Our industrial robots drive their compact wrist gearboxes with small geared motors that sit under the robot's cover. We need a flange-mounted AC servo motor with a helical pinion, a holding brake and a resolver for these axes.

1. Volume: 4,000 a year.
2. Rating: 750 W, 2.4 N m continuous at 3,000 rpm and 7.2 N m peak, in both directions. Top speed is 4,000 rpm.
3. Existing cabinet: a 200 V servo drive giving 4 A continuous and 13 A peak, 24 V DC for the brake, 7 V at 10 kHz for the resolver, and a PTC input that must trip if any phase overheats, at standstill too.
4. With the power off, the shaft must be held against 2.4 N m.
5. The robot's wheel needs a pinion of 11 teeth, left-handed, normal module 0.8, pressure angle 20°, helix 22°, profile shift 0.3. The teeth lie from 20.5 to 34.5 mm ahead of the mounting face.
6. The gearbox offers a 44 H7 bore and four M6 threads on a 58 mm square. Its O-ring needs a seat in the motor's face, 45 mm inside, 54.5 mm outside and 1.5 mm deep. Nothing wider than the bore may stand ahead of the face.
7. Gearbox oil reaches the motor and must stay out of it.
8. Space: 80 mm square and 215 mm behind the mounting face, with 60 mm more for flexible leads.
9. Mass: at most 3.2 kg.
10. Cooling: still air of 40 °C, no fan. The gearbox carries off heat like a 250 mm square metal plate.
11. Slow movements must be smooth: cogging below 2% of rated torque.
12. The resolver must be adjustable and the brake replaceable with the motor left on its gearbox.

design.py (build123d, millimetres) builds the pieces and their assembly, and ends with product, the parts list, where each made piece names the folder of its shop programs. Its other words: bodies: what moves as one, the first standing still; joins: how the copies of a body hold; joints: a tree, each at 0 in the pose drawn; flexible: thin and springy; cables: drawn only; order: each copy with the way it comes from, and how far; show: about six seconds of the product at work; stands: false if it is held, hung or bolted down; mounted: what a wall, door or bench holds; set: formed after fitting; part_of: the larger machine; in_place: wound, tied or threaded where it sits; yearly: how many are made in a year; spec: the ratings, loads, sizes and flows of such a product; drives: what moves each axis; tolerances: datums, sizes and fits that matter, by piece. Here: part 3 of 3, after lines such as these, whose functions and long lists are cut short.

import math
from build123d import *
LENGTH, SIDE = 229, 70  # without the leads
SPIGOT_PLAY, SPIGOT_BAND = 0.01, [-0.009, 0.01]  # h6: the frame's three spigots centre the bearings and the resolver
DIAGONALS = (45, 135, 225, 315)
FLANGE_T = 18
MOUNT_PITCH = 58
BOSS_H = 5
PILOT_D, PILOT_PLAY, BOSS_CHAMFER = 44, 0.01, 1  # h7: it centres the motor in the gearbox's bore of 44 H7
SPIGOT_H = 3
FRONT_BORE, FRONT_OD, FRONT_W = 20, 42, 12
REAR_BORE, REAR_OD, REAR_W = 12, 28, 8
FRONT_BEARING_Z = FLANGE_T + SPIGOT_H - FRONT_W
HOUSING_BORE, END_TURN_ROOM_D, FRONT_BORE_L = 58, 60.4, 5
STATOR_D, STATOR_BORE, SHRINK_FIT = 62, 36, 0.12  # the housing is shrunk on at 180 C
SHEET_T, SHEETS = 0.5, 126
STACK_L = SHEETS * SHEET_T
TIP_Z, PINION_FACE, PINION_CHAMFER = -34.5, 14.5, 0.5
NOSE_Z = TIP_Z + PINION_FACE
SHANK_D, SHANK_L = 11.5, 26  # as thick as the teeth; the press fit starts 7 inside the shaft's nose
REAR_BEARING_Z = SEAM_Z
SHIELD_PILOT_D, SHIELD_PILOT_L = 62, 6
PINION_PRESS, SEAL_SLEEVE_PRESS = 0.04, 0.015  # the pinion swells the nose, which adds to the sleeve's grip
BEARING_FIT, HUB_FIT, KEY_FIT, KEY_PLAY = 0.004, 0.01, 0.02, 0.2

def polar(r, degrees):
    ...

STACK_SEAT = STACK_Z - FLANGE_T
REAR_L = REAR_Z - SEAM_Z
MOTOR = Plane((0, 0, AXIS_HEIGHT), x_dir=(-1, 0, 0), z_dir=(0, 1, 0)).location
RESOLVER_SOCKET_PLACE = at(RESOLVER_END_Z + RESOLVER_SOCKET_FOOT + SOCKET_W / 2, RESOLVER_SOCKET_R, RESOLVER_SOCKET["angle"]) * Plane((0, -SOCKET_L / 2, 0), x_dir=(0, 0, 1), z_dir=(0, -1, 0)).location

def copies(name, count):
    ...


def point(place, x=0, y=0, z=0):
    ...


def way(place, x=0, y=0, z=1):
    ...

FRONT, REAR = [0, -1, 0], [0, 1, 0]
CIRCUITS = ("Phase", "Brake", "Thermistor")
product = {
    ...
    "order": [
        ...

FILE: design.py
        {"put": copies("Shield screw", 4), "from": REAR, "travel": 12},
        {"put": ["Resolver stator-1", *copies("Resolver winding", 2), "Resolver socket-1", "Resolver rotor-1"], "from": REAR, "travel": 28},
        {"put": ["Nut washer-1"], "from": REAR, "travel": 12},
        {"put": ["Resolver nut-1"], "from": REAR, "travel": 12},
        {"put": ["Clamp ring-1"], "from": REAR, "travel": 12},
        {"put": copies("Clamp screw", 3), "from": REAR, "travel": 18},
        {"put": ["Lip seal-1"], "from": FRONT, "travel": 42},
        {"put": ["Cover gasket-1"], "from": REAR, "travel": 6},
        {"put": ["Resolver plug-1"], "path": [[7 * v for v in way(RESOLVER_SOCKET_PLACE)], [0, 12, 0]]},
        {"put": [f"{circuit} plug-1" for circuit in CIRCUITS], "from": REAR, "travel": 16},
        {"put": ["@cover"], "from": REAR, "travel": 10},
        {"put": copies("Cover screw", 4), "from": REAR, "travel": 20},
        {"put": ["Earth lug-1"], "from": REAR, "travel": 12},
        {"put": ["Earth washer-1"], "from": REAR, "travel": 12},
        {"put": ["Earth lock washer-1"], "from": REAR, "travel": 12},
        {"put": ["Earth screw-1"], "from": REAR, "travel": 12},
        {"put": ["Heat sign-1"], "from": [0, 0, 1], "travel": 10},
    ],
    "tolerances": {
        "Flange": {"features": [
            {"at": [(PILOT_D - PILOT_PLAY) / 2, 0, -BOSS_H / 2], "size": [-0.015, 0.01]},  # 44 h7
            {"at": [(HOUSING_BORE - SPIGOT_PLAY) / 2, 0, FLANGE_T + SPIGOT_H / 2], "size": SPIGOT_BAND},
        ]},
        "Housing": {"features": [
            {"at": [STATOR_D / 2, 0, STACK_SEAT + STACK_L / 2], "size": "JS6"},
            {"at": [HOUSING_BORE / 2, 0, FRONT_BORE_L / 2], "size": "H7"},
        ]},
        "Rear housing": {"features": [
            {"at": [(STATOR_D - SPIGOT_PLAY) / 2, 0, -SPIGOT_H / 2], "size": SPIGOT_BAND},
            {"at": [*polar(SHIELD_PILOT_D / 2, DIAGONALS[0]), REAR_L - SHIELD_PILOT_L / 2], "size": "H7"},
        ]},
        "End shield": {"features": [{"at": [(SHIELD_PILOT_D - SPIGOT_PLAY) / 2, 0, -SHIELD_PILOT_L / 2], "size": SPIGOT_BAND}]},
        "Lamination": {"features": [{"at": [0, -(STATOR_D + SHRINK_FIT) / 2, SHEET_T / 2], "size": [-0.042, 0.042]}]},
        "Pinion": {"features": [{"at": [(SHANK_D + PINION_PRESS) / 2, 0, PINION_FACE + SHANK_L / 2], "size": "h5"}]},
        "Shaft": {"features": [
            {"at": [SHANK_D / 2, 0, NOSE_Z + SHANK_L / 2], "size": "H6"},
            {"at": [(FRONT_BORE + BEARING_FIT) / 2, 0, FRONT_BEARING_Z + FRONT_W / 2], "size": [-0.002, 0.004]},  # 20 k4
            {"at": [(REAR_BORE + BEARING_FIT) / 2, 0, REAR_BEARING_Z + REAR_W / 2], "size": [-0.003, 0.002]},  # 12 k4
        ]},
    },
    "show": [
        {"move": {"shaft": 90}, "seconds": 1},
        {"move": {"shaft": 1170}, "seconds": 2.5},
        {"move": {"shaft": 720}, "seconds": 1.2},
        {"move": {"shaft": 0}, "seconds": 1.5},
    ],
    "spec": {
        "size": [LENGTH, SIDE, SIDE],  # the motor alone; its two flying leads are drawn too, and reach 40 further
        "grams": 2700,
        "volts": 200,
        "watts": 750,
        "mates": [["Flange-1", f"holes {MOUNT_PITCH}"]],
        "loads": [  # at peak torque: the teeth's force across the shaft, and their thrust along it
            {"joint": "shaft", "newton_metres": 7.2},
            {"on": "Pinion-1", "newtons": 1630, "way": [0, 0, -1], "at": point(MOTOR, z=TIP_Z + PINION_FACE / 2)},
            {"on": "Pinion-1", "newtons": 615, "way": REAR, "at": point(MOTOR, z=TIP_Z + PINION_FACE / 2)},
        ],
    },
}
